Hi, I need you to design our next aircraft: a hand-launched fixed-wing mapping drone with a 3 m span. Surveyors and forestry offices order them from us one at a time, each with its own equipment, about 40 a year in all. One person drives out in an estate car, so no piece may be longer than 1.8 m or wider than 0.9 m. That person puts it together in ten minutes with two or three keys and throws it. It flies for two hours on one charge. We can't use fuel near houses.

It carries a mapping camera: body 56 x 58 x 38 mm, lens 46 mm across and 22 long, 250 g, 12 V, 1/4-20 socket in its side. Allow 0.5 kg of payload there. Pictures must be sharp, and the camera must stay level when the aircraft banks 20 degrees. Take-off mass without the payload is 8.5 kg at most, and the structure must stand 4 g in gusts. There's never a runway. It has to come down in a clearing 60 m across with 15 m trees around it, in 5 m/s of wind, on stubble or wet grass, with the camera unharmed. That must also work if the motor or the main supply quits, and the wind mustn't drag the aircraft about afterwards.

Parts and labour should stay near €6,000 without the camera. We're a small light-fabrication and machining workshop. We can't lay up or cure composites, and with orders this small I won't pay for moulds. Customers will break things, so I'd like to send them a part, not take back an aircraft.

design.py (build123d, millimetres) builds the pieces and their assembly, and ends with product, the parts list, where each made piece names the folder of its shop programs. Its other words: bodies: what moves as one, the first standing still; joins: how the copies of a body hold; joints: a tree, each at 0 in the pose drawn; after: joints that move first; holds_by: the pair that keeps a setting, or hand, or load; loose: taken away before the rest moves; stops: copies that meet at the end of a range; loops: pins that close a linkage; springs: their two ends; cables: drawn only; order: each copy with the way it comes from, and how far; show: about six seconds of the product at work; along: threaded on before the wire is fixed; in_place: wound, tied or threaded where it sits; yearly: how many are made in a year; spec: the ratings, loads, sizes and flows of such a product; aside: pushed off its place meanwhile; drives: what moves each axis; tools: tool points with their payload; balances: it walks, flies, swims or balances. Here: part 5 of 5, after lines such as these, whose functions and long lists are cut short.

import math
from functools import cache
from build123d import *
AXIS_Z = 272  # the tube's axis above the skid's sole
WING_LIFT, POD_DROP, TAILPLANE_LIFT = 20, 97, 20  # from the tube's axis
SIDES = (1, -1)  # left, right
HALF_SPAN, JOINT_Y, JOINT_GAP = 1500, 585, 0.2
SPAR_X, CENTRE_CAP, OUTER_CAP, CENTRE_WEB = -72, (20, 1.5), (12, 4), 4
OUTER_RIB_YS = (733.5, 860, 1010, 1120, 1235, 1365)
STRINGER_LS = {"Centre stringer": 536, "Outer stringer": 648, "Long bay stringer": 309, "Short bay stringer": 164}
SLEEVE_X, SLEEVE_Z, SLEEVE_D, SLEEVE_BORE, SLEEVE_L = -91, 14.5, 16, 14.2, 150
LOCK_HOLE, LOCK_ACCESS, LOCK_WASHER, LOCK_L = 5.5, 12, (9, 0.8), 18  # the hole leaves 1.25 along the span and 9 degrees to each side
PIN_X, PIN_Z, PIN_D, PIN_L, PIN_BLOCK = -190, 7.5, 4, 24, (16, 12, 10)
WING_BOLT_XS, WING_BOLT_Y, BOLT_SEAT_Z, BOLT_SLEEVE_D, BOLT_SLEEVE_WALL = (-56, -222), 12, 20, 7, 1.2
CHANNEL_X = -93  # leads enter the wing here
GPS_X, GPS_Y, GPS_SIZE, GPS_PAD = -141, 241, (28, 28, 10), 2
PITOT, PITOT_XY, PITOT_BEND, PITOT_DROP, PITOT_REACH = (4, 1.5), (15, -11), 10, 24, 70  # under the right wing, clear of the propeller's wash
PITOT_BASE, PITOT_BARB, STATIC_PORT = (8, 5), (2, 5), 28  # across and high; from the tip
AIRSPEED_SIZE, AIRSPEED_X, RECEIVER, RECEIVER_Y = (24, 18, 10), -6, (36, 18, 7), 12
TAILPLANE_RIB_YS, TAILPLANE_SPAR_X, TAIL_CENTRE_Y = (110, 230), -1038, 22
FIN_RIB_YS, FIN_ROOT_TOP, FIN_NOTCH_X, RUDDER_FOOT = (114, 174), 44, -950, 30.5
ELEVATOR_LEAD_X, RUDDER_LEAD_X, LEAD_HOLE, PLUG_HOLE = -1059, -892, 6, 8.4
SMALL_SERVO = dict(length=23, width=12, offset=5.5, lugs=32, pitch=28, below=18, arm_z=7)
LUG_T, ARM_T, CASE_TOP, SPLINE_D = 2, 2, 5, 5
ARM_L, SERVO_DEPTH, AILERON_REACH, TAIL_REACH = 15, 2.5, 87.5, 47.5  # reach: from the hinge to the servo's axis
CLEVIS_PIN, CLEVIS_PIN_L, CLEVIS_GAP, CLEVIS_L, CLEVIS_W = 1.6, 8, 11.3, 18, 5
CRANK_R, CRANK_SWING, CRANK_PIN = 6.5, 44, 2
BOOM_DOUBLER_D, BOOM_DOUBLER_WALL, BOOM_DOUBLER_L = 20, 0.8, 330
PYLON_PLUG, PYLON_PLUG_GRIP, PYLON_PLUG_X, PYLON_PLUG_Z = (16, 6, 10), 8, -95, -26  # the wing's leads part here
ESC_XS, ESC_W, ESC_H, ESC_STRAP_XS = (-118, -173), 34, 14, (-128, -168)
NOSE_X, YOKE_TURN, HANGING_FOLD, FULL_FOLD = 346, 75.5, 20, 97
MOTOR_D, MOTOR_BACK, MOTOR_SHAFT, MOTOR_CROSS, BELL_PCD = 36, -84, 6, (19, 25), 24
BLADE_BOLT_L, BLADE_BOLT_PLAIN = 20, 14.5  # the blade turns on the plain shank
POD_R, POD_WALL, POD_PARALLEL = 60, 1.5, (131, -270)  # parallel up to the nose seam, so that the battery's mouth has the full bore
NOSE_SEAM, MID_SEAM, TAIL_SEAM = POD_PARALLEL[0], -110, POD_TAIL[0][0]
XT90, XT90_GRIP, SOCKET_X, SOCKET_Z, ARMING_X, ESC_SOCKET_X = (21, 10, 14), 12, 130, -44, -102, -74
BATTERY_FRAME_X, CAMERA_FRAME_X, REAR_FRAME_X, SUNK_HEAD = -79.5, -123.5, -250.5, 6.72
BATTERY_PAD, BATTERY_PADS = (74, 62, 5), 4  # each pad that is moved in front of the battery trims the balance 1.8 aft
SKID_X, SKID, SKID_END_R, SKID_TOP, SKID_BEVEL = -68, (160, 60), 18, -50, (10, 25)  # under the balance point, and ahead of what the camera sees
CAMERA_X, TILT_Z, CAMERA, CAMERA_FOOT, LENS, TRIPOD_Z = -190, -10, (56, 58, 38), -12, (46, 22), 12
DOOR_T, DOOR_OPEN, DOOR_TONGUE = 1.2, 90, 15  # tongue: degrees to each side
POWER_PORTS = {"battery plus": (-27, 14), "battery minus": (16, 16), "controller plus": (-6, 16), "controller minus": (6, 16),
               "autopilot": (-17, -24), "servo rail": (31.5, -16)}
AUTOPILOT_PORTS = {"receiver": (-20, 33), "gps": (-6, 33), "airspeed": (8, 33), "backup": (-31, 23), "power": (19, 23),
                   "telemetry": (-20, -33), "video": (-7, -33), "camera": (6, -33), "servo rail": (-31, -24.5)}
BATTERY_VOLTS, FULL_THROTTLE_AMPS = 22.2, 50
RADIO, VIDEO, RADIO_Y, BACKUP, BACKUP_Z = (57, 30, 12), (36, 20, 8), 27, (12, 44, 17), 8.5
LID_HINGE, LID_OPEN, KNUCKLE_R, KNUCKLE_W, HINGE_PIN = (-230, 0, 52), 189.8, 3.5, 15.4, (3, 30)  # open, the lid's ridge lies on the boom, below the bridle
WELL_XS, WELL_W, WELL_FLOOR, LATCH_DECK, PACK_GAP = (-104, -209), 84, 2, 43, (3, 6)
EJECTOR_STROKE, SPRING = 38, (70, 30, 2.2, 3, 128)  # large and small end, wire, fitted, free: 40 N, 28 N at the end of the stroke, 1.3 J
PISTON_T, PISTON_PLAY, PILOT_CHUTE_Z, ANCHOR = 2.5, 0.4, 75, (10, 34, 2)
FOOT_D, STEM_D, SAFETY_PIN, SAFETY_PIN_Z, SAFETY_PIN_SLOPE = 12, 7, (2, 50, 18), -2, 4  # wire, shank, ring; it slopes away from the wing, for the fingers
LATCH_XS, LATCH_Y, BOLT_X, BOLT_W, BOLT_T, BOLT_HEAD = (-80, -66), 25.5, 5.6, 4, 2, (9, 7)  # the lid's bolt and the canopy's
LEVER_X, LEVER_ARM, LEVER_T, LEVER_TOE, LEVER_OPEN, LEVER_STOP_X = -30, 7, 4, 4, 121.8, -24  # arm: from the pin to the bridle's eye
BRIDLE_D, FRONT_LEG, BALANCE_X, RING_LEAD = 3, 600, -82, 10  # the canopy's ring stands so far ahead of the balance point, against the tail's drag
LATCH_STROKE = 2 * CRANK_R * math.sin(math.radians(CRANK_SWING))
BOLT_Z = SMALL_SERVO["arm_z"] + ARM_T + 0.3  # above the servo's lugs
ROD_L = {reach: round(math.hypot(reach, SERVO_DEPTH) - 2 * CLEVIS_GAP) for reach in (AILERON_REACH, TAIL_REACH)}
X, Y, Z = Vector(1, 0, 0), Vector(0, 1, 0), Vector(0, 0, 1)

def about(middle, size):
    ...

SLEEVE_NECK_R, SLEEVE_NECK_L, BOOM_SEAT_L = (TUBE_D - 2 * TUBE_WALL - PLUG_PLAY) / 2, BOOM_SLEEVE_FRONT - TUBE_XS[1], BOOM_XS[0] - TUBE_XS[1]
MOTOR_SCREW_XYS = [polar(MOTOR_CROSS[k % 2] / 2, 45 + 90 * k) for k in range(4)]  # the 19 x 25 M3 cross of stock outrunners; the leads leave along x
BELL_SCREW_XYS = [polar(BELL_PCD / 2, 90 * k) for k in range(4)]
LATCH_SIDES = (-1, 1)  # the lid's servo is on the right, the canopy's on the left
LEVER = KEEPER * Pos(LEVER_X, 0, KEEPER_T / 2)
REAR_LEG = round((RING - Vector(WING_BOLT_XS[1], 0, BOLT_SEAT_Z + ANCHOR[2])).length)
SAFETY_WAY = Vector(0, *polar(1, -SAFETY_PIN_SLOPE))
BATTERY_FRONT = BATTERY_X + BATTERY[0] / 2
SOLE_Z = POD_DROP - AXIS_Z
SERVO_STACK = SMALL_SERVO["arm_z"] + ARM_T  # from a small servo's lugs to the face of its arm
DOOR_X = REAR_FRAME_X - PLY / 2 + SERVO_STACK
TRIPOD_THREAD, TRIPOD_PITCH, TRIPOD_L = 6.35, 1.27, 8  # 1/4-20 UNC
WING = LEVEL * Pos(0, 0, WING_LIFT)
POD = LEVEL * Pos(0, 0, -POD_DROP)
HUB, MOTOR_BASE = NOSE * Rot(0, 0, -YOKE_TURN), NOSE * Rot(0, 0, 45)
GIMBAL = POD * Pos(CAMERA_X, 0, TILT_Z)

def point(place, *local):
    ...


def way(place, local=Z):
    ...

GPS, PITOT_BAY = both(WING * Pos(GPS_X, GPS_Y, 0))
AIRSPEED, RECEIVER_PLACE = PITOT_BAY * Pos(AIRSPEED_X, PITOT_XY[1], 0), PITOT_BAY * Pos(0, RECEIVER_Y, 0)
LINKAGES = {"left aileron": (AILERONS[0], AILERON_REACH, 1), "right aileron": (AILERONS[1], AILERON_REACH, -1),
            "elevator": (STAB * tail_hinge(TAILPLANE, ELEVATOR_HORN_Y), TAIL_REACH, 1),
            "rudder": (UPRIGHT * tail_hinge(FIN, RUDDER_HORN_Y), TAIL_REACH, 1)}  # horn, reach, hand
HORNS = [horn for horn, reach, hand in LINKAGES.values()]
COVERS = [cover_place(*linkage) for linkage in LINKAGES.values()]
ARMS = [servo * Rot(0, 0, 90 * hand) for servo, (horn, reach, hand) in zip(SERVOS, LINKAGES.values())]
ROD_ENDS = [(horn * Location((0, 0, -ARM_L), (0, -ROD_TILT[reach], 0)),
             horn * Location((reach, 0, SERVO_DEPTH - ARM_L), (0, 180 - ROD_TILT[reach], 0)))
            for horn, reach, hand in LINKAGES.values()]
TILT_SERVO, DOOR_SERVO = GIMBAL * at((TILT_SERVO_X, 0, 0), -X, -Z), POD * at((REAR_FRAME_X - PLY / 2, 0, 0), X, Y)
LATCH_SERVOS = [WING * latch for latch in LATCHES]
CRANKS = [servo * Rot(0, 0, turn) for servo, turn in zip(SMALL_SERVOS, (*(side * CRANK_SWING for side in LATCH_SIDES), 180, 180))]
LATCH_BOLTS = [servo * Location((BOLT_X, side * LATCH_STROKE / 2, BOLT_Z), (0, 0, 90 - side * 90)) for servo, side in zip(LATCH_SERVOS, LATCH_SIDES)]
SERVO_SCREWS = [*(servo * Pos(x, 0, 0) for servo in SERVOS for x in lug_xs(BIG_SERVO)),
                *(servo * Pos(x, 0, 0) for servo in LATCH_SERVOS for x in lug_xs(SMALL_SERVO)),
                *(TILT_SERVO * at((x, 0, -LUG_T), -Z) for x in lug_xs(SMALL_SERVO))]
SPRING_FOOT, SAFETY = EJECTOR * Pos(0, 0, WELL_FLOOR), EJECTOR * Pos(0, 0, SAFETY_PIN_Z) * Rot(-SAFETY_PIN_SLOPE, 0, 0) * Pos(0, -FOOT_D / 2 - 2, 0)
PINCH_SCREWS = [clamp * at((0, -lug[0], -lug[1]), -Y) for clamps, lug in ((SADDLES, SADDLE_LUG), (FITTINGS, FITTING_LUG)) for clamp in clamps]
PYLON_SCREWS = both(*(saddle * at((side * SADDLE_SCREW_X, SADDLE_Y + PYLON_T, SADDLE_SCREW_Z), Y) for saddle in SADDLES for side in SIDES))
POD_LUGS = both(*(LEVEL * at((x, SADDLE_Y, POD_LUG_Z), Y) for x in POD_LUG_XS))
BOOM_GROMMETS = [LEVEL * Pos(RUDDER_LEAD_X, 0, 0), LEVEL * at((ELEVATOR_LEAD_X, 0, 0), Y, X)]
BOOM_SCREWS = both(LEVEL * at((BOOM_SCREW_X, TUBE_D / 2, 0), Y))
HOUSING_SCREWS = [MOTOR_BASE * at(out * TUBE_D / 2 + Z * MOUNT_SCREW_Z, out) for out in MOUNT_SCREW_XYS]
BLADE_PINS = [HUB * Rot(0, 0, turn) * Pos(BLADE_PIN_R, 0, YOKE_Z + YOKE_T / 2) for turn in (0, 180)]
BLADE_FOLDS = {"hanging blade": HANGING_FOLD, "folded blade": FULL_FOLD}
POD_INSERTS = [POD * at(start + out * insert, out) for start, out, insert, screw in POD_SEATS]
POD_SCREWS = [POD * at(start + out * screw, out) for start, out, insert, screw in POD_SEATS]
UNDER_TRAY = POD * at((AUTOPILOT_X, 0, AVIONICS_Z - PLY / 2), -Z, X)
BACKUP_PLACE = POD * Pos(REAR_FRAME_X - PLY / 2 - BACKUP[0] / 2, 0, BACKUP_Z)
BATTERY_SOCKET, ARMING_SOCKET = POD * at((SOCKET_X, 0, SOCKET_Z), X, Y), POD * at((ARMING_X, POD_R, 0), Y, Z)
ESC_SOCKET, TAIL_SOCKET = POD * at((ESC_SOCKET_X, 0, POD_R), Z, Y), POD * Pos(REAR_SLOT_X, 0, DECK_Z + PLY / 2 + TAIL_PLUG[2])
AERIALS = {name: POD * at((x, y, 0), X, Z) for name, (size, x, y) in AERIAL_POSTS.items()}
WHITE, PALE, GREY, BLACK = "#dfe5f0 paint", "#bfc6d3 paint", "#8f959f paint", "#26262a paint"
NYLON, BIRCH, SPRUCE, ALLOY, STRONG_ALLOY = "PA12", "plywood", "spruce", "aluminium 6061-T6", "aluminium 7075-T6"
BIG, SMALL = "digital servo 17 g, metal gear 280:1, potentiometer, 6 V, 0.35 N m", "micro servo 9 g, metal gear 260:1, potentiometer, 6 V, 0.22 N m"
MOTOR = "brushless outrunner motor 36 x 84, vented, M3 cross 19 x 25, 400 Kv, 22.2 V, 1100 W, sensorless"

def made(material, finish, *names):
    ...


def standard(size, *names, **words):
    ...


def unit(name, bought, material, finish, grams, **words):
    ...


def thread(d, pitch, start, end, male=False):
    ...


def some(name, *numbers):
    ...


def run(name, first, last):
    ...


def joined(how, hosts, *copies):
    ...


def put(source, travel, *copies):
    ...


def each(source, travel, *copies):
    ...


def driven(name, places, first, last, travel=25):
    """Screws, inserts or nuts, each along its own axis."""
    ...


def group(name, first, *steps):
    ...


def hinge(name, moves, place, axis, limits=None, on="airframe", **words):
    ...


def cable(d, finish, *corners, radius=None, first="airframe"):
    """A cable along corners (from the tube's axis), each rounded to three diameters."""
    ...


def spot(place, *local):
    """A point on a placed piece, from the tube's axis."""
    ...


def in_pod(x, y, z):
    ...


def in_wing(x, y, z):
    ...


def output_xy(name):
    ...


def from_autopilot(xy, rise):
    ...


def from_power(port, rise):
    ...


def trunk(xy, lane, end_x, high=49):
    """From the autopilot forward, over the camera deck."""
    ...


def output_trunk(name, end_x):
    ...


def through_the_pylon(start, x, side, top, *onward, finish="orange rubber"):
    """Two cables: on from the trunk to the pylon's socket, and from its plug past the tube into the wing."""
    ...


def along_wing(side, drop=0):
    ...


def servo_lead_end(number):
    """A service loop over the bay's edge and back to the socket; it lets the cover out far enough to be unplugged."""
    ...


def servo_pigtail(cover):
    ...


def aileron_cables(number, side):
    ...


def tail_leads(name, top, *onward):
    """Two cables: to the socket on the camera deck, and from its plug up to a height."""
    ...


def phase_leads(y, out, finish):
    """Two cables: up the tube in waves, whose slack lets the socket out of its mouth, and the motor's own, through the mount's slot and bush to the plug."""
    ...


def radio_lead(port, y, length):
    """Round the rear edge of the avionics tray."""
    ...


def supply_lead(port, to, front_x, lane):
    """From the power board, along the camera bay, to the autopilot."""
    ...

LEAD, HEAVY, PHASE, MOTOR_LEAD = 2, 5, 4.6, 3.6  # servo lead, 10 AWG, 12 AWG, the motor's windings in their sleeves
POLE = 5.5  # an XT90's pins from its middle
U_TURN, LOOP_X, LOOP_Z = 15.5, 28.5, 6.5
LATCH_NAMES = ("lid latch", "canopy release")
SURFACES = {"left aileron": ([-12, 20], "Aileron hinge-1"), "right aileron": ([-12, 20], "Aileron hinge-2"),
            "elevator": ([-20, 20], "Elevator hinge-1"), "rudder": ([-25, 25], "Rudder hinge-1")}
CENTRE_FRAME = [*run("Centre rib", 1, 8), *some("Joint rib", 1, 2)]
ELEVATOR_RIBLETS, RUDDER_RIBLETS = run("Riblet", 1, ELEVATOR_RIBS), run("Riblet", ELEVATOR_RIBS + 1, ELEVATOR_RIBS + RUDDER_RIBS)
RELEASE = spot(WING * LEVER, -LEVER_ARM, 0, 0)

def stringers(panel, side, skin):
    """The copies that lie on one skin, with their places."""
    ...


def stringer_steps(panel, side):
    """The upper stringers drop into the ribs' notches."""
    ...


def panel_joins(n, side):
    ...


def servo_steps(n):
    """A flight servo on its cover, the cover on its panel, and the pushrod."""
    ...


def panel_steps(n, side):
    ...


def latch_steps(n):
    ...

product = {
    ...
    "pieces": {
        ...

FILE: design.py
        **made(SPRUCE, "spruce", "Outer spar cap", "Centre leading edge", "Outer leading edge", "Tailplane leading edge",
               "Fin leading edge", "Sleeve filler", "Centre edge strip", "Inner edge strip", "Tip edge strip", "Elevator edge strip",
               "Rudder edge strip", *STRINGER_LS),
        **made("beech", "beech", "Front bolt block", "Rear bolt block", "Pin block"),
        **made("cedar", WHITE, "Aileron", "Aileron spar", "Tailplane hinge spar", "Elevator spar"),
        **made("cedar", GREY, "Fin hinge spar", "Rudder spar"),
        **made("fabric", "#dfe5f0 fabric", "Aileron hinge", "Elevator hinge", "Rudder hinge"),
        **made(NYLON, "white plastic", "Servo frame", "Servo cover", "GPS cover", "Pitot cover", "Horn", "Tailplane centre", "Fin root",
               "Ejector piston"),
        **made(NYLON, "black plastic", "Motor housing", "Tail saddle", "Camera yoke", "Tilt bracket", "Camera cradle"),
        **made(NYLON, PALE, "Hump", "Parachute lid"),
        **made(NYLON, GREY, "Nose cone", "Front shell", "Rear shell", "Tail cone", "Hatch", "Camera door"),
        **made("foam", "black foam", "Battery pad", "Skid"),
        **made("FR4", "green", "Power board", "Autopilot board"),

        **standard("ISO7380 M3x6", "Boom screw, thread lock", finish="stainless steel"),
        **standard("ISO7380 M3x8", "Pylon screw, thread lock", "Fin screw, nylon patch", "Pod screw, nylon patch", "Chassis screw, nylon patch",
                   finish="stainless steel"),
        **standard("ISO7380 M3x8", "Housing screw, thread lock", finish="blackened steel"),
        **standard("ISO7380 M3x16", "Tailplane screw, nylon patch", finish="stainless steel"),
        **standard("ISO10642 M3x14", "Board screw", finish="stainless steel"),
        **standard("ISO7380 M4x8", "Lug screw, thread lock", finish="stainless steel"),
        **standard("ISO4762 M3x8", "Driver screw, thread lock"),
        **standard("ISO4762 M3x45", "Long motor screw, thread lock"),
        **standard("ISO4762 M3x10", "Short motor screw, thread lock"),
        **standard("ISO4762 M3x12", "Saddle screw, thread lock", finish="stainless steel"),
        **standard("ISO4762 M3x10", "Fitting screw, thread lock", finish="stainless steel"),
        **standard("ISO4762 M3x12", "Spinner screw, thread lock"),
        **standard("ISO4762 M4x70", "Front wing bolt, nylon patch"),
        **standard("ISO4762 M4x30", "Rear wing bolt, nylon patch"),
        **standard("ISO7045 M1.6x8", "Clevis screw, thread lock"),
        **standard("ISO4032 M1.6", "Clevis lock nut"),
        **standard("ISO7045 M2x6", "Door screw, thread lock"),
        **standard("ISO7045 M2x8", "Door servo screw, nylon patch"),
        **standard("TAPPING 2.2x6.5", "Cover screw", "Servo screw"),
        **standard("TAPPING 2.2x16", "Keeper screw"),
        **standard("TAPPING 2.9x9.5", "Pivot screw", "Bracket screw"),
        **standard("ISO10511 M3", "Blade locknut", "Board locknut"),
        **standard("ISO4032 M2", "Door servo nut", "Pushrod jam nut"),
        **standard("ISO4035 M8", "Hub nut, thread lock"),
        **standard("ISO7089 M8", "Hub washer"),
        **standard("INSERT M3x4", "Pod insert", "Tail insert", "Chassis insert"),
        **standard("INSERT M4x6", "Lug insert"),
        **standard(f"ISO2338 {PIN_D}x{PIN_L}", "Incidence pin"),
        **standard("ISO2338 2x8", "Drive pin"),
        **standard("ISO2338 3x6", "Saddle pin"),
        **standard("ISO2338 2x6", "Fitting pin"),
        **standard("ISO2338 3x24", "Tail saddle pin"),
        **standard("ISO2338 3x30", "Hinge pin"),
        **standard("ISO2338 2x20", "Ejector stop pin"),
        **standard(f"ROD M2x{ROD_L[AILERON_REACH]}", "Aileron pushrod"),
        **standard(f"ROD M2x{ROD_L[TAIL_REACH]}", "Tail pushrod"),
        **standard("BEARING 623", "Tilt bearing inner ring", "Tilt bearing outer ring"),
        **standard("BEARING 6803", "Front bearing inner ring", "Front bearing outer ring"),

        **unit("Blade bolt", "socket head blade bolt M3 x 20, class 12.9, plain shank 14.5", "steel", "blackened steel", 1.4,
               threads=[thread(3, 0.5, (0, 0, -BLADE_BOLT_PLAIN), (0, 0, -BLADE_BOLT_L), male=True)]),
        **unit("Lock screw, nylon patch", "button head screw M3 x 18 with captive washer 9 x 0.8", "stainless steel", "stainless steel", 1.4,
               threads=[thread(3, 0.5, (0, 0, 0), (0, 0, LOCK_WASHER[1] - LOCK_L), male=True)]),
        **unit("Ejector spring", f"conical compression spring, nesting, {SPRING[0]} to {SPRING[1]} across, wire {SPRING[2]}, 5 coils, free length {SPRING[4]}, 0.32 N/mm",
               "stainless steel", "stainless steel", 29),
        **unit("Safety pin", "safety pin 2 x 50 with pull ring and streamer", "stainless steel", "stainless steel", 3),
        **unit("Motor stator", MOTOR, "steel", "dark grey paint", 215,
               threads=[thread(3, 0.5, (x, y, MOTOR_BACK), (x, y, MOTOR_BACK + 8)) for x, y in MOTOR_SCREW_XYS]),
        **unit("Motor rotor", MOTOR, "steel", "black paint", 150, threads=[thread(3, 0.5, (x, y, 0), (x, y, -6)) for x, y in BELL_SCREW_XYS]),
        **unit("Propeller blade", "folding propeller blade 17 x 8 inch, carbon, 8 mm root, for a yoke of 90", "carbon fibre", "black plastic", 17),
        **unit("Speed controller", "brushless speed controller ESC 100 A, 6S 22.2 V, with brake and heat sink", "aluminium", "dark grey paint", 80),
        **unit("Flight servo", BIG, "ABS", "black plastic", 15.5),
        **unit("Flight servo arm", BIG, "PA6-GF30", "white plastic", 1.5),
        **unit("Micro servo", SMALL, "ABS", "#24408e plastic", 8),
        **unit("Micro servo crank", SMALL, "aluminium", "aluminium", 1, threads=[thread(2, 0.4, (0, 0, SERVO_STACK), (0, 0, SERVO_STACK - 5))]),
        **unit("Clevis", "clevis M2, for an M1.6 screw", "aluminium", "aluminium", 0.6,
               threads=[thread(2, 0.4, (CLEVIS_L, 0, 0), (CLEVIS_GAP - 1.3, 0, 0)),
                        thread(CLEVIS_PIN, 0.35, (0, -ARM_T / 2 - 0.1, 0), (0, -CLEVIS_W / 2, 0))]),
        **unit("Battery", "lithium polymer battery 6S 22.2 V 20 Ah, with protection and thermistor", "PVC", "#2c4f9e plastic", 2450),
        **unit("Backup battery", "lithium polymer backup pack 2S 7.4 V 300 mAh, with protection and thermistor", "PVC", "#2c4f9e plastic", 18),
        **unit("Battery strap", "hook-and-loop strap 20 x 330", "fabric", "black fabric", 5),
        **unit("Controller strap", "hook-and-loop strap 10 x 180", "fabric", "black fabric", 1.5),
        **unit("Power socket", "XT90 socket 90 A", "PA6", "yellow plastic", 7),
        **unit("Battery plug", "XT90-S plug, anti-spark, 90 A", "PA6", "yellow plastic", 8),
        **unit("Controller socket", "XT90 right-angle socket 90 A", "PA6", "yellow plastic", 7),
        **unit("Controller plug", "XT90 right-angle plug 90 A", "PA6", "yellow plastic", 8),
        **unit("Motor socket", "MT60 keyed 3-pole socket 60 A", "PA6", "yellow plastic", 4),
        **unit("Motor plug", "MT60 keyed 3-pole plug 60 A", "PA6", "yellow plastic", 4),
        **unit("Tail socket", "latching socket, 2 x 5 poles at 2 mm, 3 A", "PA6", "white plastic", 1),
        **unit("Tail plug", "latching plug, 2 x 5 poles at 2 mm, 3 A", "PA6", "white plastic", 1),
        **unit("Arming plug", "XT90-S arming plug with link, anti-spark, 90 A", "PA6", "red plastic", 10),
        **unit("Wing socket", "MPX 6-pole socket", "PA6", "green plastic", 2),
        **unit("Wing plug", "MPX 6-pole plug", "PA6", "green plastic", 2),
        **unit("Pylon socket", "latching socket, 2 x 7 poles at 2 mm, 3 A", "PA6", "white plastic", 1),
        **unit("Pylon plug", "latching plug, 2 x 7 poles at 2 mm, 3 A", "PA6", "white plastic", 1),
        **unit("Servo socket", "latching socket, 3 poles at 1.5 mm, 2 A", "PA6", "black plastic", 0.2),
        **unit("Servo plug", "latching plug, 3 poles at 1.5 mm, 2 A", "PA6", "black plastic", 0.2),
        **unit("Boom grommet", "rubber grommet for a 6 hole", "rubber EPDM", "black rubber", 0.1),
        **unit("Tube grommet", "rubber grommet for an 18 hole in a 3 wall", "rubber EPDM", "black rubber", 0.6),
        **unit("Front grommet", "oblong rubber grommet 19 x 42", "rubber EPDM", "black rubber", 0.8),
        **unit("Rear grommet", "oblong rubber grommet 18 x 16", "rubber EPDM", "black rubber", 0.4),
        **unit("Cable bush", "silicone rubber sleeve 11 x 13", "silicone", "black rubber", 1),
        **unit("Telemetry aerial", "flexible dipole antenna 900 MHz, 79 x 10, self-adhesive, with coaxial lead and plug", "FR4", "black plastic", 2),
        **unit("Video aerial", "dipole antenna 5.8 GHz, 30 x 8, self-adhesive, with coaxial lead and plug", "FR4", "black plastic", 1),
        **unit("Camera isolator", "hollow silicone damping ball 12 x 10 for 6 holes, 40 Shore A, 2.4 N/mm", "silicone", "black rubber", 0.8),
        **unit("Autopilot isolator", "hollow silicone damping ball 10 x 10 for 3.2 holes, 30 Shore A, 0.4 N/mm", "silicone", "black rubber", 0.3),
        **unit("Board spacer", "nylon spacer 3.2 x 6 x 4", "PA6", "white plastic", 0.1),
        **unit("Camera", "mapping camera 24 MP APS-C with 25 mm lens and video output, 12 V 4 W", "aluminium", "black paint", 250,
               threads=[thread(TRIPOD_THREAD, TRIPOD_PITCH, (0, CAMERA[1] / 2, TRIPOD_Z), (0, CAMERA[1] / 2 - 6.5, TRIPOD_Z))]),
        **unit("Camera screw", "button head camera screw 1/4-20 UNC x 8", "stainless steel", "stainless steel", 3,
               threads=[thread(TRIPOD_THREAD, TRIPOD_PITCH, (0, 0, 0), (0, 0, -TRIPOD_L), male=True)]),
        **unit("Parachute", "annular parachute 1.5 m, ultralight ripstop nylon, packed in its bag to 0.42 l, "
               f"with a bridle of {BRIDLE_D} mm Dyneema, 9 kN, legs {FRONT_LEG} and {REAR_LEG}, eyes in chafe sleeves", "fabric", "orange fabric", 130),
        **unit("Pilot chute", "pilot parachute 0.3 m, ripstop nylon, with a line to the main canopy's bag", "fabric", "yellow fabric", 8),
        **unit("Pitot tube", "pitot-static probe 4 mm, bent, with two barbs", "aluminium", "aluminium", 4),
        **unit("GPS receiver", "GNSS receiver with patch antenna and compass, 5 V 0.3 W", "ABS", "black plastic", 18),
        **unit("Airspeed sensor", "digital airspeed sensor MS4525DO, 5 V", "ABS", "black plastic", 8),
        **unit("Telemetry radio", "telemetry radio 900 MHz, 5 V 4 W", "aluminium", "aluminium", 22),
        **unit("Pilot receiver", "radio control receiver 2.4 GHz with built-in diversity antennas, 4 to 8.4 V 0.5 W", "ABS", "black plastic", 6),
        **unit("Video transmitter", "video transmitter, radio module 5.8 GHz, 12 V 3 W", "aluminium", "red paint", 12),
    },
    "bodies": {
        "airframe": ["Main tube-1"],
        "propeller": ["Motor rotor-1", "Propeller driver-1", *run("Driver screw, thread lock", 1, 4), "Drive pin-1", "Yoke-1", "Hub washer-1",
                      "Hub nut, thread lock-1", "Spinner-1", "Spinner screw, thread lock-1",
                      *some("Blade bolt", 1, 2), *some("Blade locknut", 1, 2)],
        "hanging blade": ["Propeller blade-1"],
        "folded blade": ["Propeller blade-2"],
        "left aileron": ["Aileron-1", "Horn-1"],
        "right aileron": ["Aileron-2", "Horn-2"],
        "elevator": ["Elevator spar-1", "Elevator lower skin-1", "Elevator upper skin-1", *ELEVATOR_RIBLETS, "Elevator edge strip-1", "Horn-3"],
        "rudder": ["Rudder spar-1", "Rudder left skin-1", "Rudder right skin-1", *RUDDER_RIBLETS, "Rudder edge strip-1", "Horn-4"],
        **{f"{name} arm": [f"Flight servo arm-{n}"] for n, name in enumerate(LINKAGES, 1)},
        **{f"{name} rod": [rod, *some("Clevis", 2 * n - 1, 2 * n), *some("Clevis screw, thread lock", 2 * n - 1, 2 * n),
                           *some("Clevis lock nut", 2 * n - 1, 2 * n), *some("Pushrod jam nut", 2 * n - 1, 2 * n)]
           for n, (name, rod) in enumerate(zip(LINKAGES, some("Aileron pushrod", 1, 2) + some("Tail pushrod", 1, 2)), 1)},
        **{f"{name} crank": [f"Micro servo crank-{n}"] for n, name in enumerate(LATCH_NAMES, 1)},
        **{f"{name} bolt": [f"Latch bolt-{n}"] for n, name in enumerate(LATCH_NAMES, 1)},
        "lid": ["Parachute lid-1"],
        "ejector": ["Ejector piston-1", "Parachute-1", "Pilot chute-1"],  # when the piston stops, the pack flies on at 3.5 m/s
        "safety pin": ["Safety pin-1"],  # holds the ejector cocked while the canopy is packed or the wing is rigged; it is pulled before flight
        "release lever": ["Release lever-1"],
        "camera": ["Camera cradle-1", "Camera-1", "Camera screw-1", "Tilt bearing inner ring-1", "Front bearing inner ring-1", "Pivot screw-1"],
        "camera tilt crank": ["Micro servo crank-3"],
        "door": ["Camera door-1", "Micro servo crank-4", "Door screw, thread lock-1"],
    },
    "joins": [
        # Inserts are set with heat, not pressed cold
        # Radios, GPS, airspeed sensor, backup pack, battery pads and the small plugs and sockets sit on foam or hook-and-loop tape, and peel off
        *joined("glue", "Boom sleeve-1", "Tail boom-1", "Main tube-1"), ["Boom doubler-1", "Tail boom-1", "glue"], ["Cable bush-1", "Motor mount-1", "glue"],
        ["Tube grommet-1", "Boom sleeve-1", "snap"], *joined("snap", "Tail boom-1", *some("Boom grommet", 1, 2)),
        ["Drive pin-1", "Propeller driver-1", "glue"], ["Motor housing-1", "Main tube-1", "glue"], ["Motor plug-1", "Motor mount-1", "glue"],
        *([f"{pin} pin-{n}", f"{clamp}-{n}", "glue"] for pin, clamp in (("Saddle", "Wing saddle"), ("Fitting", "Fin fitting")) for n in (1, 2)),
        *joined("clamp", "Main tube-1", *some("Wing saddle", 1, 2)), *joined("clamp", "Tail boom-1", *some("Fin fitting", 1, 2)),
        *joined("tie", ["Main tube-1", "Speed controller-1"], *some("Controller strap", 1, 2)),
        *joined("glue", "Tail saddle-1", "Tail boom-1", "Tail saddle pin-1"), *joined("press", "Tail saddle-1", *run("Tail insert", 1, 4)),

        *joined("glue", "Centre lower skin-1", *CENTRE_FRAME, "Centre leading edge-1", "Centre edge strip-1"),
        *joined("glue", "Centre spar web-1", *CENTRE_FRAME, *some("Centre spar cap", 1, 2)),
        *joined("glue", ["Centre lower skin-1", "Centre rib-1", "Centre rib-5"], "Front bolt block-1", "Rear bolt block-1"),
        *joined("glue", "Centre lower skin-1", "Centre spar cap-1", *some("Servo frame", 5, 6)),
        ["GPS receiver-1", "GPS cover-1", "glue"], *joined("glue", "Pitot cover-1", "Pitot tube-1", "Airspeed sensor-1", "Pilot receiver-1"),
        *(join for end in ("Front", "Rear") for join in joined("glue", f"{end} bolt block-1", *some(f"{end} bolt sleeve", 1, 2))),
        *([f"Pylon socket-{n}", f"Pylon plate-{n}", "glue"] for n in (1, 2)),
        *panel_joins(1, "Left"), *panel_joins(2, "Right"),

        *(join for n, pair in enumerate((["Tailplane skin-1", "Tailplane servo skin-1"], ["Tailplane skin-2", "Tailplane right skin-1"]), 1)
          for join in joined("glue", pair, "Tailplane centre-1", "Tailplane hinge spar-1",
                             *(f"Tailplane {name}-{n}" for name in ("spar", "rib 1", "rib 2", "tip rib", "leading edge")))),
        *([f"Servo plug-{n}", f"Servo cover-{n}", "glue"] for n in range(1, 5)),
        ["Servo frame-3", "Tailplane servo skin-1", "glue"], ["Servo frame-4", "Fin left skin-1", "glue"],
        *joined("glue", ["Fin left skin-1", "Fin right skin-1"],
                *(f"Fin {name}-1" for name in ("root", "rib 1", "rib 2", "tip rib", "leading edge", "hinge spar"))),
        *joined("glue", ["Elevator lower skin-1", "Elevator upper skin-1"], "Elevator spar-1", *ELEVATOR_RIBLETS, "Elevator edge strip-1"),
        *joined("glue", ["Rudder left skin-1", "Rudder right skin-1"], "Rudder spar-1", *RUDDER_RIBLETS, "Rudder edge strip-1"),
        *joined("glue", "Elevator hinge-1", "Tailplane servo skin-1", "Tailplane skin-2", "Elevator lower skin-1"),
        # Horns and hinge tapes are bonded to bare wood, which is masked from the paint
        *joined("glue", ["Elevator lower skin-1", *some("Riblet", 6, 7)], "Horn-3"),
        *joined("glue", "Rudder hinge-1", "Fin left skin-1", "Rudder left skin-1"),
        *joined("glue", ["Rudder left skin-1", *some("Riblet", 12, 13)], "Horn-4"),

        ["Hinge pin-1", "Hump-1", "glue"], ["Hinge pin-2", "Latch keeper-1", "glue"],
        *joined("glue", "Hump-1", "Centre lower skin-1", "Front bolt block-1", "Rear bolt block-1", "Bridle anchor-1", *some("Ejector stop pin", 1, 2)),
        ["Parachute-1", "Ejector piston-1", "rests"], ["Pilot chute-1", "Parachute-1", "rests"],

        *joined("press", "Front shell-1", *run("Pod insert", 1, 4), *some("Lug insert", 1, 3)),
        *joined("press", "Rear shell-1", *some("Pod insert", 9, 10), *some("Lug insert", 2, 4), *some("Chassis insert", 1, 2)),
        *joined("press", "Nose cone-1", *some("Pod insert", 5, 6)), *joined("press", "Tail cone-1", *some("Pod insert", 7, 8)),
        *joined("glue", "Front shell-1", "Skid-1", "Battery frame-1", *some("Power socket", 1, 2), "Controller socket-1"),
        # Plugs are held by their contacts' springs or a latch, and come out by hand
        ["Battery plug-1", "Power socket-1", "press"], ["Arming plug-1", "Power socket-2", "press"],
        *([f"{place} plug-{n}", f"{place} socket-{n}", "press"] for place, count in (("Pylon", 2), ("Servo", 4), ("Controller", 1), ("Motor", 1), ("Tail", 1))
          for n in range(1, count + 1)),
        *joined("glue", "Battery tray-1", *some("Tray runner", 1, 2)), *joined("tie", ["Battery-1", "Battery tray-1"], *some("Battery strap", 1, 2)),
        *joined("glue", "Camera deck-1", "Camera frame-1", "Rear frame-1", "Tail socket-1"),
        *joined("glue", "Avionics tray-1", "Rear frame-1", "Telemetry radio-1", "Video transmitter-1"),
        *joined("snap", ["Camera yoke-1", "Camera deck-1"], *run("Camera isolator", 1, 4)),
        *joined("snap", ["Avionics tray-1", "Autopilot board-1"], *run("Autopilot isolator", 1, 4)),
        ["Backup battery-1", "Rear frame-1", "glue"], ["Tilt bearing outer ring-1", "Camera yoke-1", "glue"],
        ["Front bearing outer ring-1", "Tilt bracket-1", "glue"], ["Front bearing inner ring-1", "Camera cradle-1", "glue"],
        ["Front grommet-1", "Front shell-1", "snap"], ["Rear grommet-1", "Rear shell-1", "snap"], ["Battery pad-1", "Battery frame-1", "glue"],
        *([f"Battery pad-{n}", f"Battery pad-{n + 1}", "glue"] for n in range(1, BATTERY_PADS)),
        *joined("glue", "Tail cone-1", "Telemetry aerial-1", "Video aerial-1"),
    ],
    "joints": [
        hinge("propeller", "propeller", HUB, Z),
        # Turning flings the blades open; with the motor braked, the wind folds them
        *(hinge(name, name, pin, Y, [-fold, FULL_FOLD - fold], on="propeller",
                holds_by="load") for pin, (name, fold) in zip(BLADE_PINS, BLADE_FOLDS.items())),
        *(hinge(name, name, horn, Y, SURFACES[name][0], flexes=SURFACES[name][1]) for name, horn in zip(LINKAGES, HORNS)),
        *(hinge(f"{name} arm", f"{name} arm", arm, Z) for name, arm in zip(LINKAGES, ARMS)),
        *(hinge(f"{name} rod", f"{name} rod", ends[1], Y, on=f"{name} arm") for name, ends in zip(LINKAGES, ROD_ENDS)),
        *({"name": name, "type": "slide", "on": "airframe", "moves": f"{name} bolt", "at": point(bolt, 0, LATCH_Y - LATCH_STROKE / 2, 0),
           "axis": way(bolt, -Y), "range": [0, LATCH_STROKE]}
          for name, bolt in zip(LATCH_NAMES, LATCH_BOLTS)),
        *(hinge(f"{name} crank", f"{name} crank", servo, Z) for name, servo in zip(LATCH_NAMES, LATCH_SERVOS)),
        hinge("lid", "lid", WING * Pos(LID_HINGE), -Y, [0, LID_OPEN], after={"lid latch": LATCH_STROKE},
              holds_by=["Latch bolt-1", "Parachute lid-1"]),
        {"name": "ejector", "type": "slide", "on": "airframe", "moves": "ejector", "at": SPRING_FOOT.position, "axis": Z, "range": [0, EJECTOR_STROKE],
         "after": {"lid latch": LATCH_STROKE, "lid": LID_OPEN}, "holds_by": ["Parachute lid-1", "Pilot chute-1"]},
        {"name": "safety pin", "type": "slide", "on": "airframe", "moves": "safety pin", "at": SAFETY.position, "axis": SAFETY_WAY, "range": [0, SAFETY_PIN[1]], "loose": True},
        hinge("release lever", "release lever", WING * LEVER, Y, [0, LEVER_OPEN],
              after={"lid latch": LATCH_STROKE, "lid": LID_OPEN, "canopy release": LATCH_STROKE}, holds_by=["Latch bolt-2", "Release lever-1"]),
        hinge("camera tilt", "camera", GIMBAL, X, [-25, 25]),
        hinge("camera tilt crank", "camera tilt crank", GIMBAL, X),
        hinge("camera door", "door", POD * Pos(DOOR_X, 0, 0), -X, [0, DOOR_OPEN]),
    ],
    "loops": [
        *({"between": [f"{name} rod", name], "at": ends[0].position, "axis": way(ends[0], Y)} for name, ends in zip(LINKAGES, ROD_ENDS)),
        *({"type": "slot", "between": [f"{name} bolt", f"{name} crank"], "at": point(crank, CRANK_R, 0, BOLT_Z + BOLT_T / 2), "axis": Z,
           "along": way(servo, X)}
          for name, servo, crank in zip(LATCH_NAMES, LATCH_SERVOS, CRANKS)),
        {"type": "slot", "between": ["camera", "camera tilt crank"], "at": point(CRANKS[2], CRANK_R, 0, BOLT_Z + BOLT_T / 2), "axis": X, "along": Z},
    ],

    "stops": [
        *({"joint": name, "at": end - fold, "between": [f"Propeller blade-{n}", "Yoke-1"]}
          for n, (name, fold) in enumerate(BLADE_FOLDS.items(), 1) for end in (0, FULL_FOLD)),
        {"joint": "ejector", "at": 0, "between": ["Ejector piston-1", "Hump-1"]},
        {"joint": "ejector", "at": EJECTOR_STROKE, "between": ["Ejector piston-1", "Ejector stop pin-1"]},
        {"joint": "release lever", "at": 0, "between": ["Release lever-1", "Hump-1"]},
        {"joint": "release lever", "at": LEVER_OPEN, "between": ["Release lever-1", "Hump-1"]},
        {"joint": "lid", "at": 0, "between": ["Parachute lid-1", "Latch keeper-1"]},
        {"joint": "lid", "at": LID_OPEN, "between": ["Parachute lid-1", "Tail boom-1"]},
    ],
    "springs": [{"copy": "Ejector spring-1", "from": ["airframe", SPRING_FOOT.position], "to": ["ejector", point(SPRING_FOOT, 0, 0, SPRING[3])]}],
    "drives": [
        {"joint": "propeller", "by": ["Motor stator-1", "Motor rotor-1"], "rated": 1.2, "peak": 1.6, "speed": 8880 * 6, "brake": False},
        *({"joint": name, "by": [f"Flight servo-{n}", f"Flight servo arm-{n}"], "rated": 0.15, "peak": 0.35, "speed": 460,
           "brake": False} for n, name in enumerate(LINKAGES, 1)),
        *({"joint": name, "by": [f"Micro servo-{n}", f"Micro servo crank-{n}"], "rated": 15, "peak": 33, "speed": 55,
           "brake": False} for n, name in enumerate(LATCH_NAMES, 1)),
        *({"joint": name, "by": [f"Micro servo-{n}", f"Micro servo crank-{n}"], "rated": 0.1, "peak": 0.22, "speed": 500,
           "brake": False} for n, name in ((3, "camera tilt"), (4, "camera door"))),
    ],
    "tools": [{"on": "Camera-1", "at": point(GIMBAL, 0, 0, CAMERA_FOOT - LENS[1] + 2), "payload_kg": 0.5}],
    "balances": True,
    # Rails: 22.2 V from the battery, through the power board's shunt and the arming plug, to the speed controller (10 AWG) and on to the motor (3 x 12 AWG).
    # The autopilot reads the shunt and limits the throttle to 50 A, the motor's rating.
    # Ahead of the arming plug, behind a 5 A fuse, the board makes 6 V 5 A peak for the servos,
    # 5 V 2 A for autopilot, radios and sensors, and 12 V 0.8 A for camera and video transmitter. All three pass the autopilot board.
    # The two parachute servos, the camera door's servo, the autopilot and the pilot's receiver hang on a rail of their own, which diodes feed from 6 V
    # or from the backup pack (5.7 V 3 A). When the main supply drops, the autopilot shuts the door.
    # The pack is charged from 12 V, switches itself in with the autopilot, and is switched out only on the ground.
    # Each of the eight servos and the speed controller has its own output on the autopilot and its own three-core lead; the servos' potentiometers are inside them.
    # The two parachute servos have keyed, latching plugs that fit no other output, and no 12 V port has the pole count of a 5 V port.
    # GPS with compass, airspeed sensor, telemetry, receiver, video and camera each have a port and a lead. Those with four to six cores are drawn like the rest
    # With the arming plug out the motor is dead while the rest runs, for packing and checks; the battery's plug cuts all. In flight the stop command brakes the motor and draws the lid's bolt.
    # In a launch the autopilot holds the motor still until it has felt the throw's push end and no braking follow, as it would in a throw that is broken off.
    # The tail's leads are threaded with their contacts bare, and the housings clipped on after.
    "cables": [
        *(cable(HEAVY, finish, in_pod(BATTERY_FRONT, y, SOCKET_Z + 2 * U_TURN), in_pod(SOCKET_X + 13 + U_TURN, y, SOCKET_Z + 2 * U_TURN),
                in_pod(SOCKET_X + 13 + U_TURN, y, SOCKET_Z),
                in_pod(SOCKET_X + XT90_GRIP, y, SOCKET_Z)) for y, finish in ((POLE, "red rubber"), (-POLE, "black rubber"))),
        cable(HEAVY, "red rubber", in_pod(SOCKET_X - XT90[2], POLE, SOCKET_Z), *(in_pod(ARMING_X - 7, POLE, z) for z in (SOCKET_Z, -12)),
              *from_power("battery plus", 22.4)[::-1]),
        cable(HEAVY, "black rubber", in_pod(SOCKET_X - XT90[2], -POLE, SOCKET_Z), in_pod(ARMING_X, -POLE, SOCKET_Z - 1),
              *from_power("battery minus", 15.4)[::-1]),
        cable(HEAVY, "red rubber", *from_power("controller plus", 15.4), in_pod(ARMING_X, 20, -POLE), spot(ARMING_SOCKET, -POLE, 0, -XT90[2])),
        *(lead for port, finish, start in (
            ("controller plus", "red rubber", [spot(ARMING_SOCKET, POLE, 0, -XT90[2]), in_pod(ARMING_X, 22, POLE)]),
            ("controller minus", "black rubber", from_power("controller minus", 15.4))) for y in [-POWER_PORTS[port][0]]
          for lead in (cable(HEAVY, finish, *start, in_pod(ARMING_X, y, POD_R - 11), spot(ESC_SOCKET, y, XT90[1] / 2, -11)),
                       cable(HEAVY, finish, *(spot(ESC_SOCKET, y, XT90[1] / 2 + run_out, XT90_GRIP / 2) for run_out in (0, 10)),
                             (ESC_XS[0] + 10, y, -22), (ESC_XS[0], y, -22)))),
        *(lead for phase in ((-2.4, 0, "red rubber"), (0, 4, "yellow rubber"), (2.4, 0, "black rubber")) for lead in phase_leads(*phase)),
        *tail_leads("throttle", -26, (ESC_XS[1] - 7, 12, -26), (ESC_XS[1], 12, -26)),
        *aileron_cables(0, 1), *aileron_cables(1, -1),
        *tail_leads("elevator", 0, (ELEVATOR_LEAD_X, 0, 0), (ELEVATOR_LEAD_X, TAIL_CENTRE_Y + 6, 0),
                    (ELEVATOR_LEAD_X, TAIL_CENTRE_Y + 6, WING_LIFT), *servo_lead_end(2)),
        *tail_leads("rudder", 0, *((RUDDER_LEAD_X + 240 - 20 * k, -2, 6.5 * SIDES[k % 2]) for k in range(10)), (RUDDER_LEAD_X + 20, 0, 0),
                    (RUDDER_LEAD_X, 0, 0), (RUDDER_LEAD_X, 0, FIN_ROOT_TOP), *servo_lead_end(3)[1:]),
        *map(servo_pigtail, COVERS),
        *(lead for name, servo, side in zip(LATCH_NAMES, LATCH_SERVOS, LATCH_SIDES)
          for lead in through_the_pylon(output_trunk(name, MID_SEAM - 10), CHANNEL_X - 5, side, 31,
                                        spot(servo, SMALL_SERVO["length"] / 2 - SMALL_SERVO["offset"], 0, -14))),
        cable(LEAD, "orange rubber", *output_trunk("camera tilt", CAMERA_FRAME_X + 9), in_pod(CAMERA_FRAME_X + 9, 0, 3),
              spot(TILT_SERVO, -13, 0, -SMALL_SERVO["below"])),
        cable(LEAD, "orange rubber", *from_autopilot(output_xy("camera door"), 16), spot(DOOR_SERVO, 0, 0, -SMALL_SERVO["below"])),
        *(lead for port, side, end in (("gps", 1, spot(GPS, 0, -GPS_SIZE[1] / 2, 8.5)), ("airspeed", -1, spot(AIRSPEED, 0, AIRSPEED_SIZE[1] / 2, 8.5)))
          for lead in through_the_pylon(trunk(AUTOPILOT_PORTS[port], side * 13.6, MID_SEAM - 10), PYLON_PLUG_X, side, SLEEVE_Z - 3,
                                        *along_wing(side, 4), end, finish="grey rubber")),
        *through_the_pylon(trunk(AUTOPILOT_PORTS["receiver"], -13.6, MID_SEAM - 10, 51.5), PYLON_PLUG_X - 5.5, -1, SLEEVE_Z + 2.5, *along_wing(-1, -2.5),
                           spot(RECEIVER_PLACE, -12, RECEIVER[1] / 2, 5), finish="grey rubber"),
        *(cable(3, "clear", *(spot(PITOT_BAY, x, y, AIRSPEED_SIZE[2] + rise) for x, rise in ((PITOT_XY[0], 0), (PITOT_XY[0], 9.5), (AIRSPEED_X, 9.5), (AIRSPEED_X, 0))))
          for y in about(PITOT_XY[1], PITOT_BASE[0] / 2)),  # hoses of total and static pressure
        radio_lead("telemetry", -8, RADIO[0]), radio_lead("video", 4 - RADIO_Y, VIDEO[0]),
        *(cable(1.5, "black rubber", spot(UNDER_TRAY, -size[0] / 2, y, 3), in_pod(TAIL_SEAM - 7, -y, -34), spot(aerial, 0, 0, 8), spot(aerial, 0, 0, 1))
          for size, y, aerial in zip((RADIO, VIDEO), (-8, RADIO_Y - 8), AERIALS.values())),
        supply_lead("autopilot", "power", CAMERA_FRAME_X - 16, (36, 12)),
        supply_lead("servo rail", "servo rail", MID_SEAM - 2.5, (-10, 52.5)),  # over the deck, clear of the door
        cable(LEAD, "red rubber", *from_autopilot(AUTOPILOT_PORTS["backup"], 33), spot(BACKUP_PLACE, -BACKUP[0] / 2, 16, 8)),
        cable(LEAD, "grey rubber", spot(GIMBAL, 14, 0, CAMERA_FOOT + CAMERA[2]), spot(GIMBAL, 14, 0, 36), spot(GIMBAL, -20, 0, 46),
              in_pod(CAMERA_X - 32, -6.5, 52), *trunk(AUTOPILOT_PORTS["camera"], -6.5, REAR_FRAME_X, 52)[::-1], first="camera"),
        # The bridle, stowed: one cord from the release lever, through the canopy's ring, to the anchor. A ball behind the ring sets its legs, so that the aircraft
        # hangs 1 degree nose up in still air, and 3 nose down with the drag of wing and tail in the descent. Set free, the front leg runs out through the ring.
        cable(BRIDLE_D, "yellow fabric", RELEASE + Vector(0, 4.5, -4), RELEASE + Vector(0, 4.5, 10), Vector(WELL_XS[0] - PACK_GAP[0], 10.5, RELEASE.Z + 10)),
        cable(BRIDLE_D, "yellow fabric", *(in_wing(x, 0, BOLT_SEAT_Z + ANCHOR[2] + rise)
                                           for x, rise in ((WING_BOLT_XS[1], 0), (WING_BOLT_XS[1], 10), (WELL_XS[1] + PACK_GAP[0], 10)))),
    ],
    "order": [
        {"put": ["Main tube-1"]},
        put(X, 360, "Wing saddle-1"), put(-X, 50, "Wing saddle-2"), put(Z, 10, *some("Saddle pin", 1, 2)),
        *driven("Saddle screw, thread lock", PINCH_SCREWS, 1, 2),
        group("boom", "Tail boom-1", put(X, BOOM_DOUBLER_L + 5, "Boom doubler-1"), put(X, 60, "Boom sleeve-1"),
              put(-X, 290, "Fin fitting-1"), put(-X, 190, "Fin fitting-2"), put(Y, 10, *some("Fitting pin", 1, 2)),
              *driven("Fitting screw, thread lock", PINCH_SCREWS[2:], 1, 2), put(-X, 125, "Tail saddle-1"), put(Y, 30, "Tail saddle pin-1"),
              put(Z, 12, *run("Tail insert", 1, 4)), *driven("Boom grommet", BOOM_GROMMETS, 1, 2, 10)),
        put(-X, SLEEVE_NECK_L + 10, "@boom"), *driven("Boom screw, thread lock", BOOM_SCREWS, 1, 2), put(-Z, 15, "Tube grommet-1"),
        put(X, 100, "Motor housing-1"),
        group("motor", "Motor mount-1", put(-X, 20, "Cable bush-1"), put(X, 10, "Motor stator-1", "Motor rotor-1"),
              put(-X, 55, *some("Long motor screw, thread lock", 1, 2), *some("Short motor screw, thread lock", 1, 2)),
              *each(-X, 15, "Motor plug-1", "Motor socket-1")),
        put(X, 110, "@motor"), *driven("Housing screw, thread lock", HOUSING_SCREWS, 1, 4),
        put(-Z, 20, "Speed controller-1"), {"put": some("Controller strap", 1, 2), "in_place": "wound"},

        group("battery frame", "Battery frame-1", put(X, 20, *run("Board screw", 1, 4)), put(-X, 20, *run("Board spacer", 1, 4)),
              put(-X, 20, "Power board-1"), put(-X, 15, *run("Board locknut", 1, 4)),
              *each(X, 10, *run("Battery pad", 1, BATTERY_PADS))),
        group("cradle", "Camera cradle-1", put(-Z, 60, "Camera-1"), put(Y, 15, "Camera screw-1")),
        group("tilt bracket", "Tilt bracket-1", put(-X, 10, "Front bearing outer ring-1", "Front bearing inner ring-1")),
        group("gimbal", "Camera yoke-1", put(Z, 15, *run("Camera isolator", 1, 4)),
              put(-X, 10, "Tilt bearing outer ring-1", "Tilt bearing inner ring-1"), {"put": ["@cradle"], "path": [X * 1.5, Z * -80]},
              put(X, 20, "@tilt bracket"), put(Z, 15, *some("Bracket screw", 1, 2)),
              put(X, 20, "Micro servo-3", "Micro servo crank-3"), *driven("Servo screw", SERVO_SCREWS, 13, 14), put(-X, 15, "Pivot screw-1")),
        group("camera deck", "Camera deck-1", put(-Z, 20, "@gimbal"), put(Z, 15, "Tail socket-1")),
        group("avionics", "Avionics tray-1", put(Z, 15, *run("Autopilot isolator", 1, 4)), put(Z, 15, "Autopilot board-1"),
              put(-Z, 15, "Telemetry radio-1", "Video transmitter-1")),
        group("chassis", "Rear frame-1", put(-X, 20, "Micro servo-4", "Micro servo crank-4"),
              put(-X, 25, *some("Door servo screw, nylon patch", 1, 2)), put(X, 15, *some("Door servo nut", 1, 2)),
              put(X, 15, "Camera door-1"), put(X, 15, "Door screw, thread lock-1"), put(-X, 20, "Backup battery-1"), put(-X, 30, "@avionics"),
              put(X, 110, "@camera deck"), put(X, 10, "Camera frame-1")),
        group("rear pod", "Rear shell-1", put(Z, 10, "Rear grommet-1"), *driven("Pod insert", POD_INSERTS, 9, 10),
              *(put(way(POD_LUGS[n - 1]), 15, f"Lug insert-{n}") for n in (2, 4)), put(X, 20, *some("Chassis insert", 1, 2)),
              put(X, 230, "@chassis"), put(X, 25, *some("Chassis screw, nylon patch", 1, 2)),
              put(Y, 15, "Hatch-1"), *driven("Pod screw, nylon patch", POD_SCREWS, 9, 10)),
        group("tail cone", "Tail cone-1", *driven("Pod insert", POD_INSERTS, 7, 8), put(X, 30, "Telemetry aerial-1"), put(X, 105, "Video aerial-1")),
        group("pod", "Front shell-1", *driven("Pod insert", POD_INSERTS, 1, 4), *(put(way(POD_LUGS[n - 1]), 15, f"Lug insert-{n}") for n in (1, 3)),
              put(-Z, 15, "Skid-1"), put(-X, 60, "@battery frame"), put(Z, 10, "Front grommet-1"), put(X, 30, "Power socket-1"),
              put(Y, 20, "Power socket-2"), put(Z, 20, "Controller socket-1"), put(-X, 20, "@rear pod"), *driven("Pod screw, nylon patch", POD_SCREWS, 1, 4), put(-X, 25, "@tail cone"),
              *driven("Pod screw, nylon patch", POD_SCREWS, 7, 8)),
        put(-Y, 20, "Pylon plate-2"), *driven("Pylon screw, thread lock", PYLON_SCREWS, 5, 8),
        put(-Z, 30, "@pod"), *driven("Lug screw, thread lock", POD_LUGS, 3, 4),
        *({"put": [plug], "path": [Z * rise, Y * 50]} for plug, rise in (("Controller plug-1", 8), ("Tail plug-1", 13))), put(Y, 60, "Pylon socket-2"),
        group("left pylon", "Pylon plate-1", put(-Y, 10, "Pylon socket-1")), put(Y, 20, "@left pylon"),
        *driven("Pylon screw, thread lock", PYLON_SCREWS, 1, 4), *driven("Lug screw, thread lock", POD_LUGS, 1, 2), put(Z, 55, *some("Pylon plug", 1, 2)),

        group("elevator", "Elevator lower skin-1", put(Z, 15, "Elevator spar-1", "Elevator edge strip-1"), put(Z, 15, *ELEVATOR_RIBLETS), put(Z, 15, "Elevator upper skin-1")),
        group("tailplane", "Tailplane centre-1", *each(-Z, 20, "Tailplane servo skin-1", "Tailplane skin-2"),
              *each(Z, 20, "Servo frame-3", "Tailplane hinge spar-1"),
              *(put(Z, 20, *some(f"Tailplane {name}", 1, 2)) for name in ("spar", "leading edge", "rib 1", "rib 2", "tip rib")),
              *each(Z, 20, "Tailplane skin-1", "Tailplane right skin-1"), put(-X, 20, "@elevator"), put(-Z, 10, "Elevator hinge-1"), *servo_steps(3)),
        put(Z, 30, "@tailplane"), put(Z, 25, *run("Tailplane screw, nylon patch", 1, 4)),
        group("rudder", "Rudder left skin-1", put(-Y, 15, "Rudder spar-1", "Rudder edge strip-1"), put(-Y, 15, *RUDDER_RIBLETS), put(-Y, 15, "Rudder right skin-1")),
        group("fin", "Fin left skin-1",
              *each(-Y, 20, "Servo frame-4",
                    *(f"Fin {name}-1" for name in ("root", "hinge spar", "leading edge", "rib 1", "rib 2", "tip rib", "right skin"))),
              put(-X, 20, "@rudder"), put(Y, 10, "Rudder hinge-1"), *servo_steps(4)),
        put(Z, 40, "@fin"), put(-Y, 15, *some("Fin screw, nylon patch", 1, 2)),

        group("GPS", "GPS cover-1", put(Z, 15, "GPS receiver-1")),
        group("pitot", "Pitot cover-1", put(-Z, 15, "Pitot tube-1"), put(Z, 15, "Airspeed sensor-1", "Pilot receiver-1")),
        group("centre panel", "Centre lower skin-1",
              *each(Z, 40, "Servo frame-5", "Servo frame-6", "Centre spar cap-1", "Centre spar web-1", "Centre leading edge-1", "Centre edge strip-1"),
              put(Z, 10, *stringers(0, 1, 0), *stringers(0, 2, 0)), put(Z, 40, *CENTRE_FRAME), put(Z, 40, "Front bolt block-1", "Rear bolt block-1", *some("Pin block", 1, 3)),
              put(Z, 40, *some("Joint doubler", 1, 2, 4, 5)), put(-X, 15, *some("Sleeve filler", 1, 3)),
              *(put(side * Y, SLEEVE_L + 5, f"Joiner sleeve-{2 * n - 1}", f"Wing socket-{n}") for n, side in enumerate(SIDES, 1)),
              *stringer_steps(0, 1), *stringer_steps(0, 2), *each(Z, 40, "Centre spar cap-2", "Centre left skin-1", "Centre right skin-1"), *each(-Z, 20, "@GPS", "@pitot"),
              put(-Z, 15, *run("Cover screw", 17, 24)), put(Z, 40, *some("Front bolt sleeve", 1, 2), *some("Rear bolt sleeve", 1, 2))),
        put(Z, 30, "@centre panel"),
        group("keeper", "Latch keeper-1", put(Z, 20, "Release lever-1"), put(Y, 40, "Hinge pin-2")),
        group("hump", "Hump-1", *each(Z, 80, "Ejector spring-1", "Ejector piston-1"), put(X, 22, *some("Ejector stop pin", 1, 2)),
              *latch_steps(1), *latch_steps(2),
              {"put": ["@keeper"], "from": Z, "travel": 30, "aside": {"Latch bolt-2": Y * LATCH_STROKE, "Micro servo crank-2": Y * LATCH_STROKE}},
              put(Z, 30, *some("Keeper screw", 1, 2))),
        put(Z, 70, "@hump"), put(SAFETY_WAY, SAFETY_PIN[1], "Safety pin-1"), {"put": ["Bridle anchor-1"], "path": [Z * 8, X * 5, Z * 40]},
        put(Z, 80, *some("Front wing bolt, nylon patch", 1, 2), *some("Rear wing bolt, nylon patch", 1, 2)),
        *each(Z, 90, "Parachute-1", "Pilot chute-1"),
        {"put": ["Parachute lid-1"], "from": Z, "travel": 40, "aside": {"Latch bolt-1": Y * -LATCH_STROKE, "Micro servo crank-1": Y * -LATCH_STROKE}},
        put(Y, 40, "Hinge pin-1"),
        # One master jig sets the centre panels' sleeves, all pin blocks and the joiners, so that panels interchange. The joiners are locked in it
        # while the epoxy in the outer panels cures; only then are these panels locked to the centre one
        panel_steps(1, "Left"), put(Y, SLEEVE_L + 5, "@Left panel"), panel_steps(2, "Right"), put(-Y, SLEEVE_L + 5, "@Right panel"),
        put(-Z, 25, *some("Lock screw, nylon patch", 1, 2)),

        group("battery", "Battery tray-1", put(-Z, 15, *some("Tray runner", 1, 2)), put(Z, 20, "Battery-1"),
              {"put": some("Battery strap", 1, 2), "in_place": "wound"}),
        put(X, 205, "@battery"), put(X, 20, "Battery plug-1"),
        group("nose cone", "Nose cone-1", *driven("Pod insert", POD_INSERTS, 5, 6)),
        put(X, 25, "@nose cone"), *driven("Pod screw, nylon patch", POD_SCREWS, 5, 6),
        group("propeller", "Yoke-1", *(step for n, pin in enumerate(BLADE_PINS, 1) for step in (
            put(way(pin, X), 20, f"Propeller blade-{n}"), put(way(pin, -Y), 25, f"Blade bolt-{n}"), put(way(pin, Y), 10, f"Blade locknut-{n}")))),
        put(X, 20, "Propeller driver-1"), put(X, 35, *run("Driver screw, thread lock", 1, 4)),
        *each(X, 45, "Drive pin-1", "@propeller", "Hub washer-1", "Hub nut, thread lock-1", "Spinner-1", "Spinner screw, thread lock-1"),
        put(Y, 20, "Arming plug-1"),
    ],
    "show": [
        {"move": {"hanging blade": -HANGING_FOLD, "folded blade": -FULL_FOLD, "camera door": DOOR_OPEN}, "seconds": 0.8},
        {"move": {"propeller": 1080, "left aileron": 20, "right aileron": -12, "rudder": 25, "elevator": 20, "camera tilt": 25}, "seconds": 1.2,
         "steady": True},
        {"move": {"propeller": 2160, "left aileron": -12, "right aileron": 20, "rudder": -25, "elevator": -20, "camera tilt": -25}, "seconds": 1.2,
         "steady": True},
        {"move": {"propeller": 2520, "left aileron": 0, "right aileron": 0, "rudder": 0, "elevator": 0, "camera tilt": 0}, "seconds": 0.8},
        {"move": {"hanging blade": FULL_FOLD - HANGING_FOLD, "folded blade": 0, "camera door": 0, "lid latch": LATCH_STROKE}, "seconds": 0.7},
        {"move": {"lid": LID_OPEN}, "seconds": 0.6},
        {"move": {"ejector": EJECTOR_STROKE}, "seconds": 0.3},
        {"move": {"canopy release": LATCH_STROKE}, "seconds": 0.3},
        {"move": {"release lever": 100}, "seconds": 0.2},
    ],
    "spec": {
        "size": [1560, 2 * HALF_SPAN, None],
        "grams": 6800,
        "volts": BATTERY_VOLTS, "watts": 175, "run_hours": 2, "rpm": 8880, "use": "aircraft, outdoor",  # watts: the mean of a flight; rpm: unloaded
        "loads": [{"on": f"Outer spar web-{n}", "newtons": 75, "way": Z,
                   "at": point(WING, SPAR_X, side * OUTER_RIB_YS[2], 20)} for n, side in enumerate(SIDES, 1)]  # each outer panel's lift at 4 g
        + [{"on": "Release lever-1", "newtons": newtons, "way": pull, "at": RELEASE + Z * AXIS_Z}
           for newtons, pull in ((350, Z), (800, -X))]  # the canopy: overhead at cruising speed, and opened astern at top speed
        + [{"on": "Skid-1", "newtons": 3000, "way": Z, "at": point(POD, SKID_X, 0, SOLE_Z)},  # the landing, and its 44 g on battery and camera
           {"on": "Battery-1", "newtons": 1060, "way": -Z}, {"on": "Camera-1", "newtons": 110, "way": -Z}],
        "mates": [["Camera-1", "1/4-20"]],
    },
}
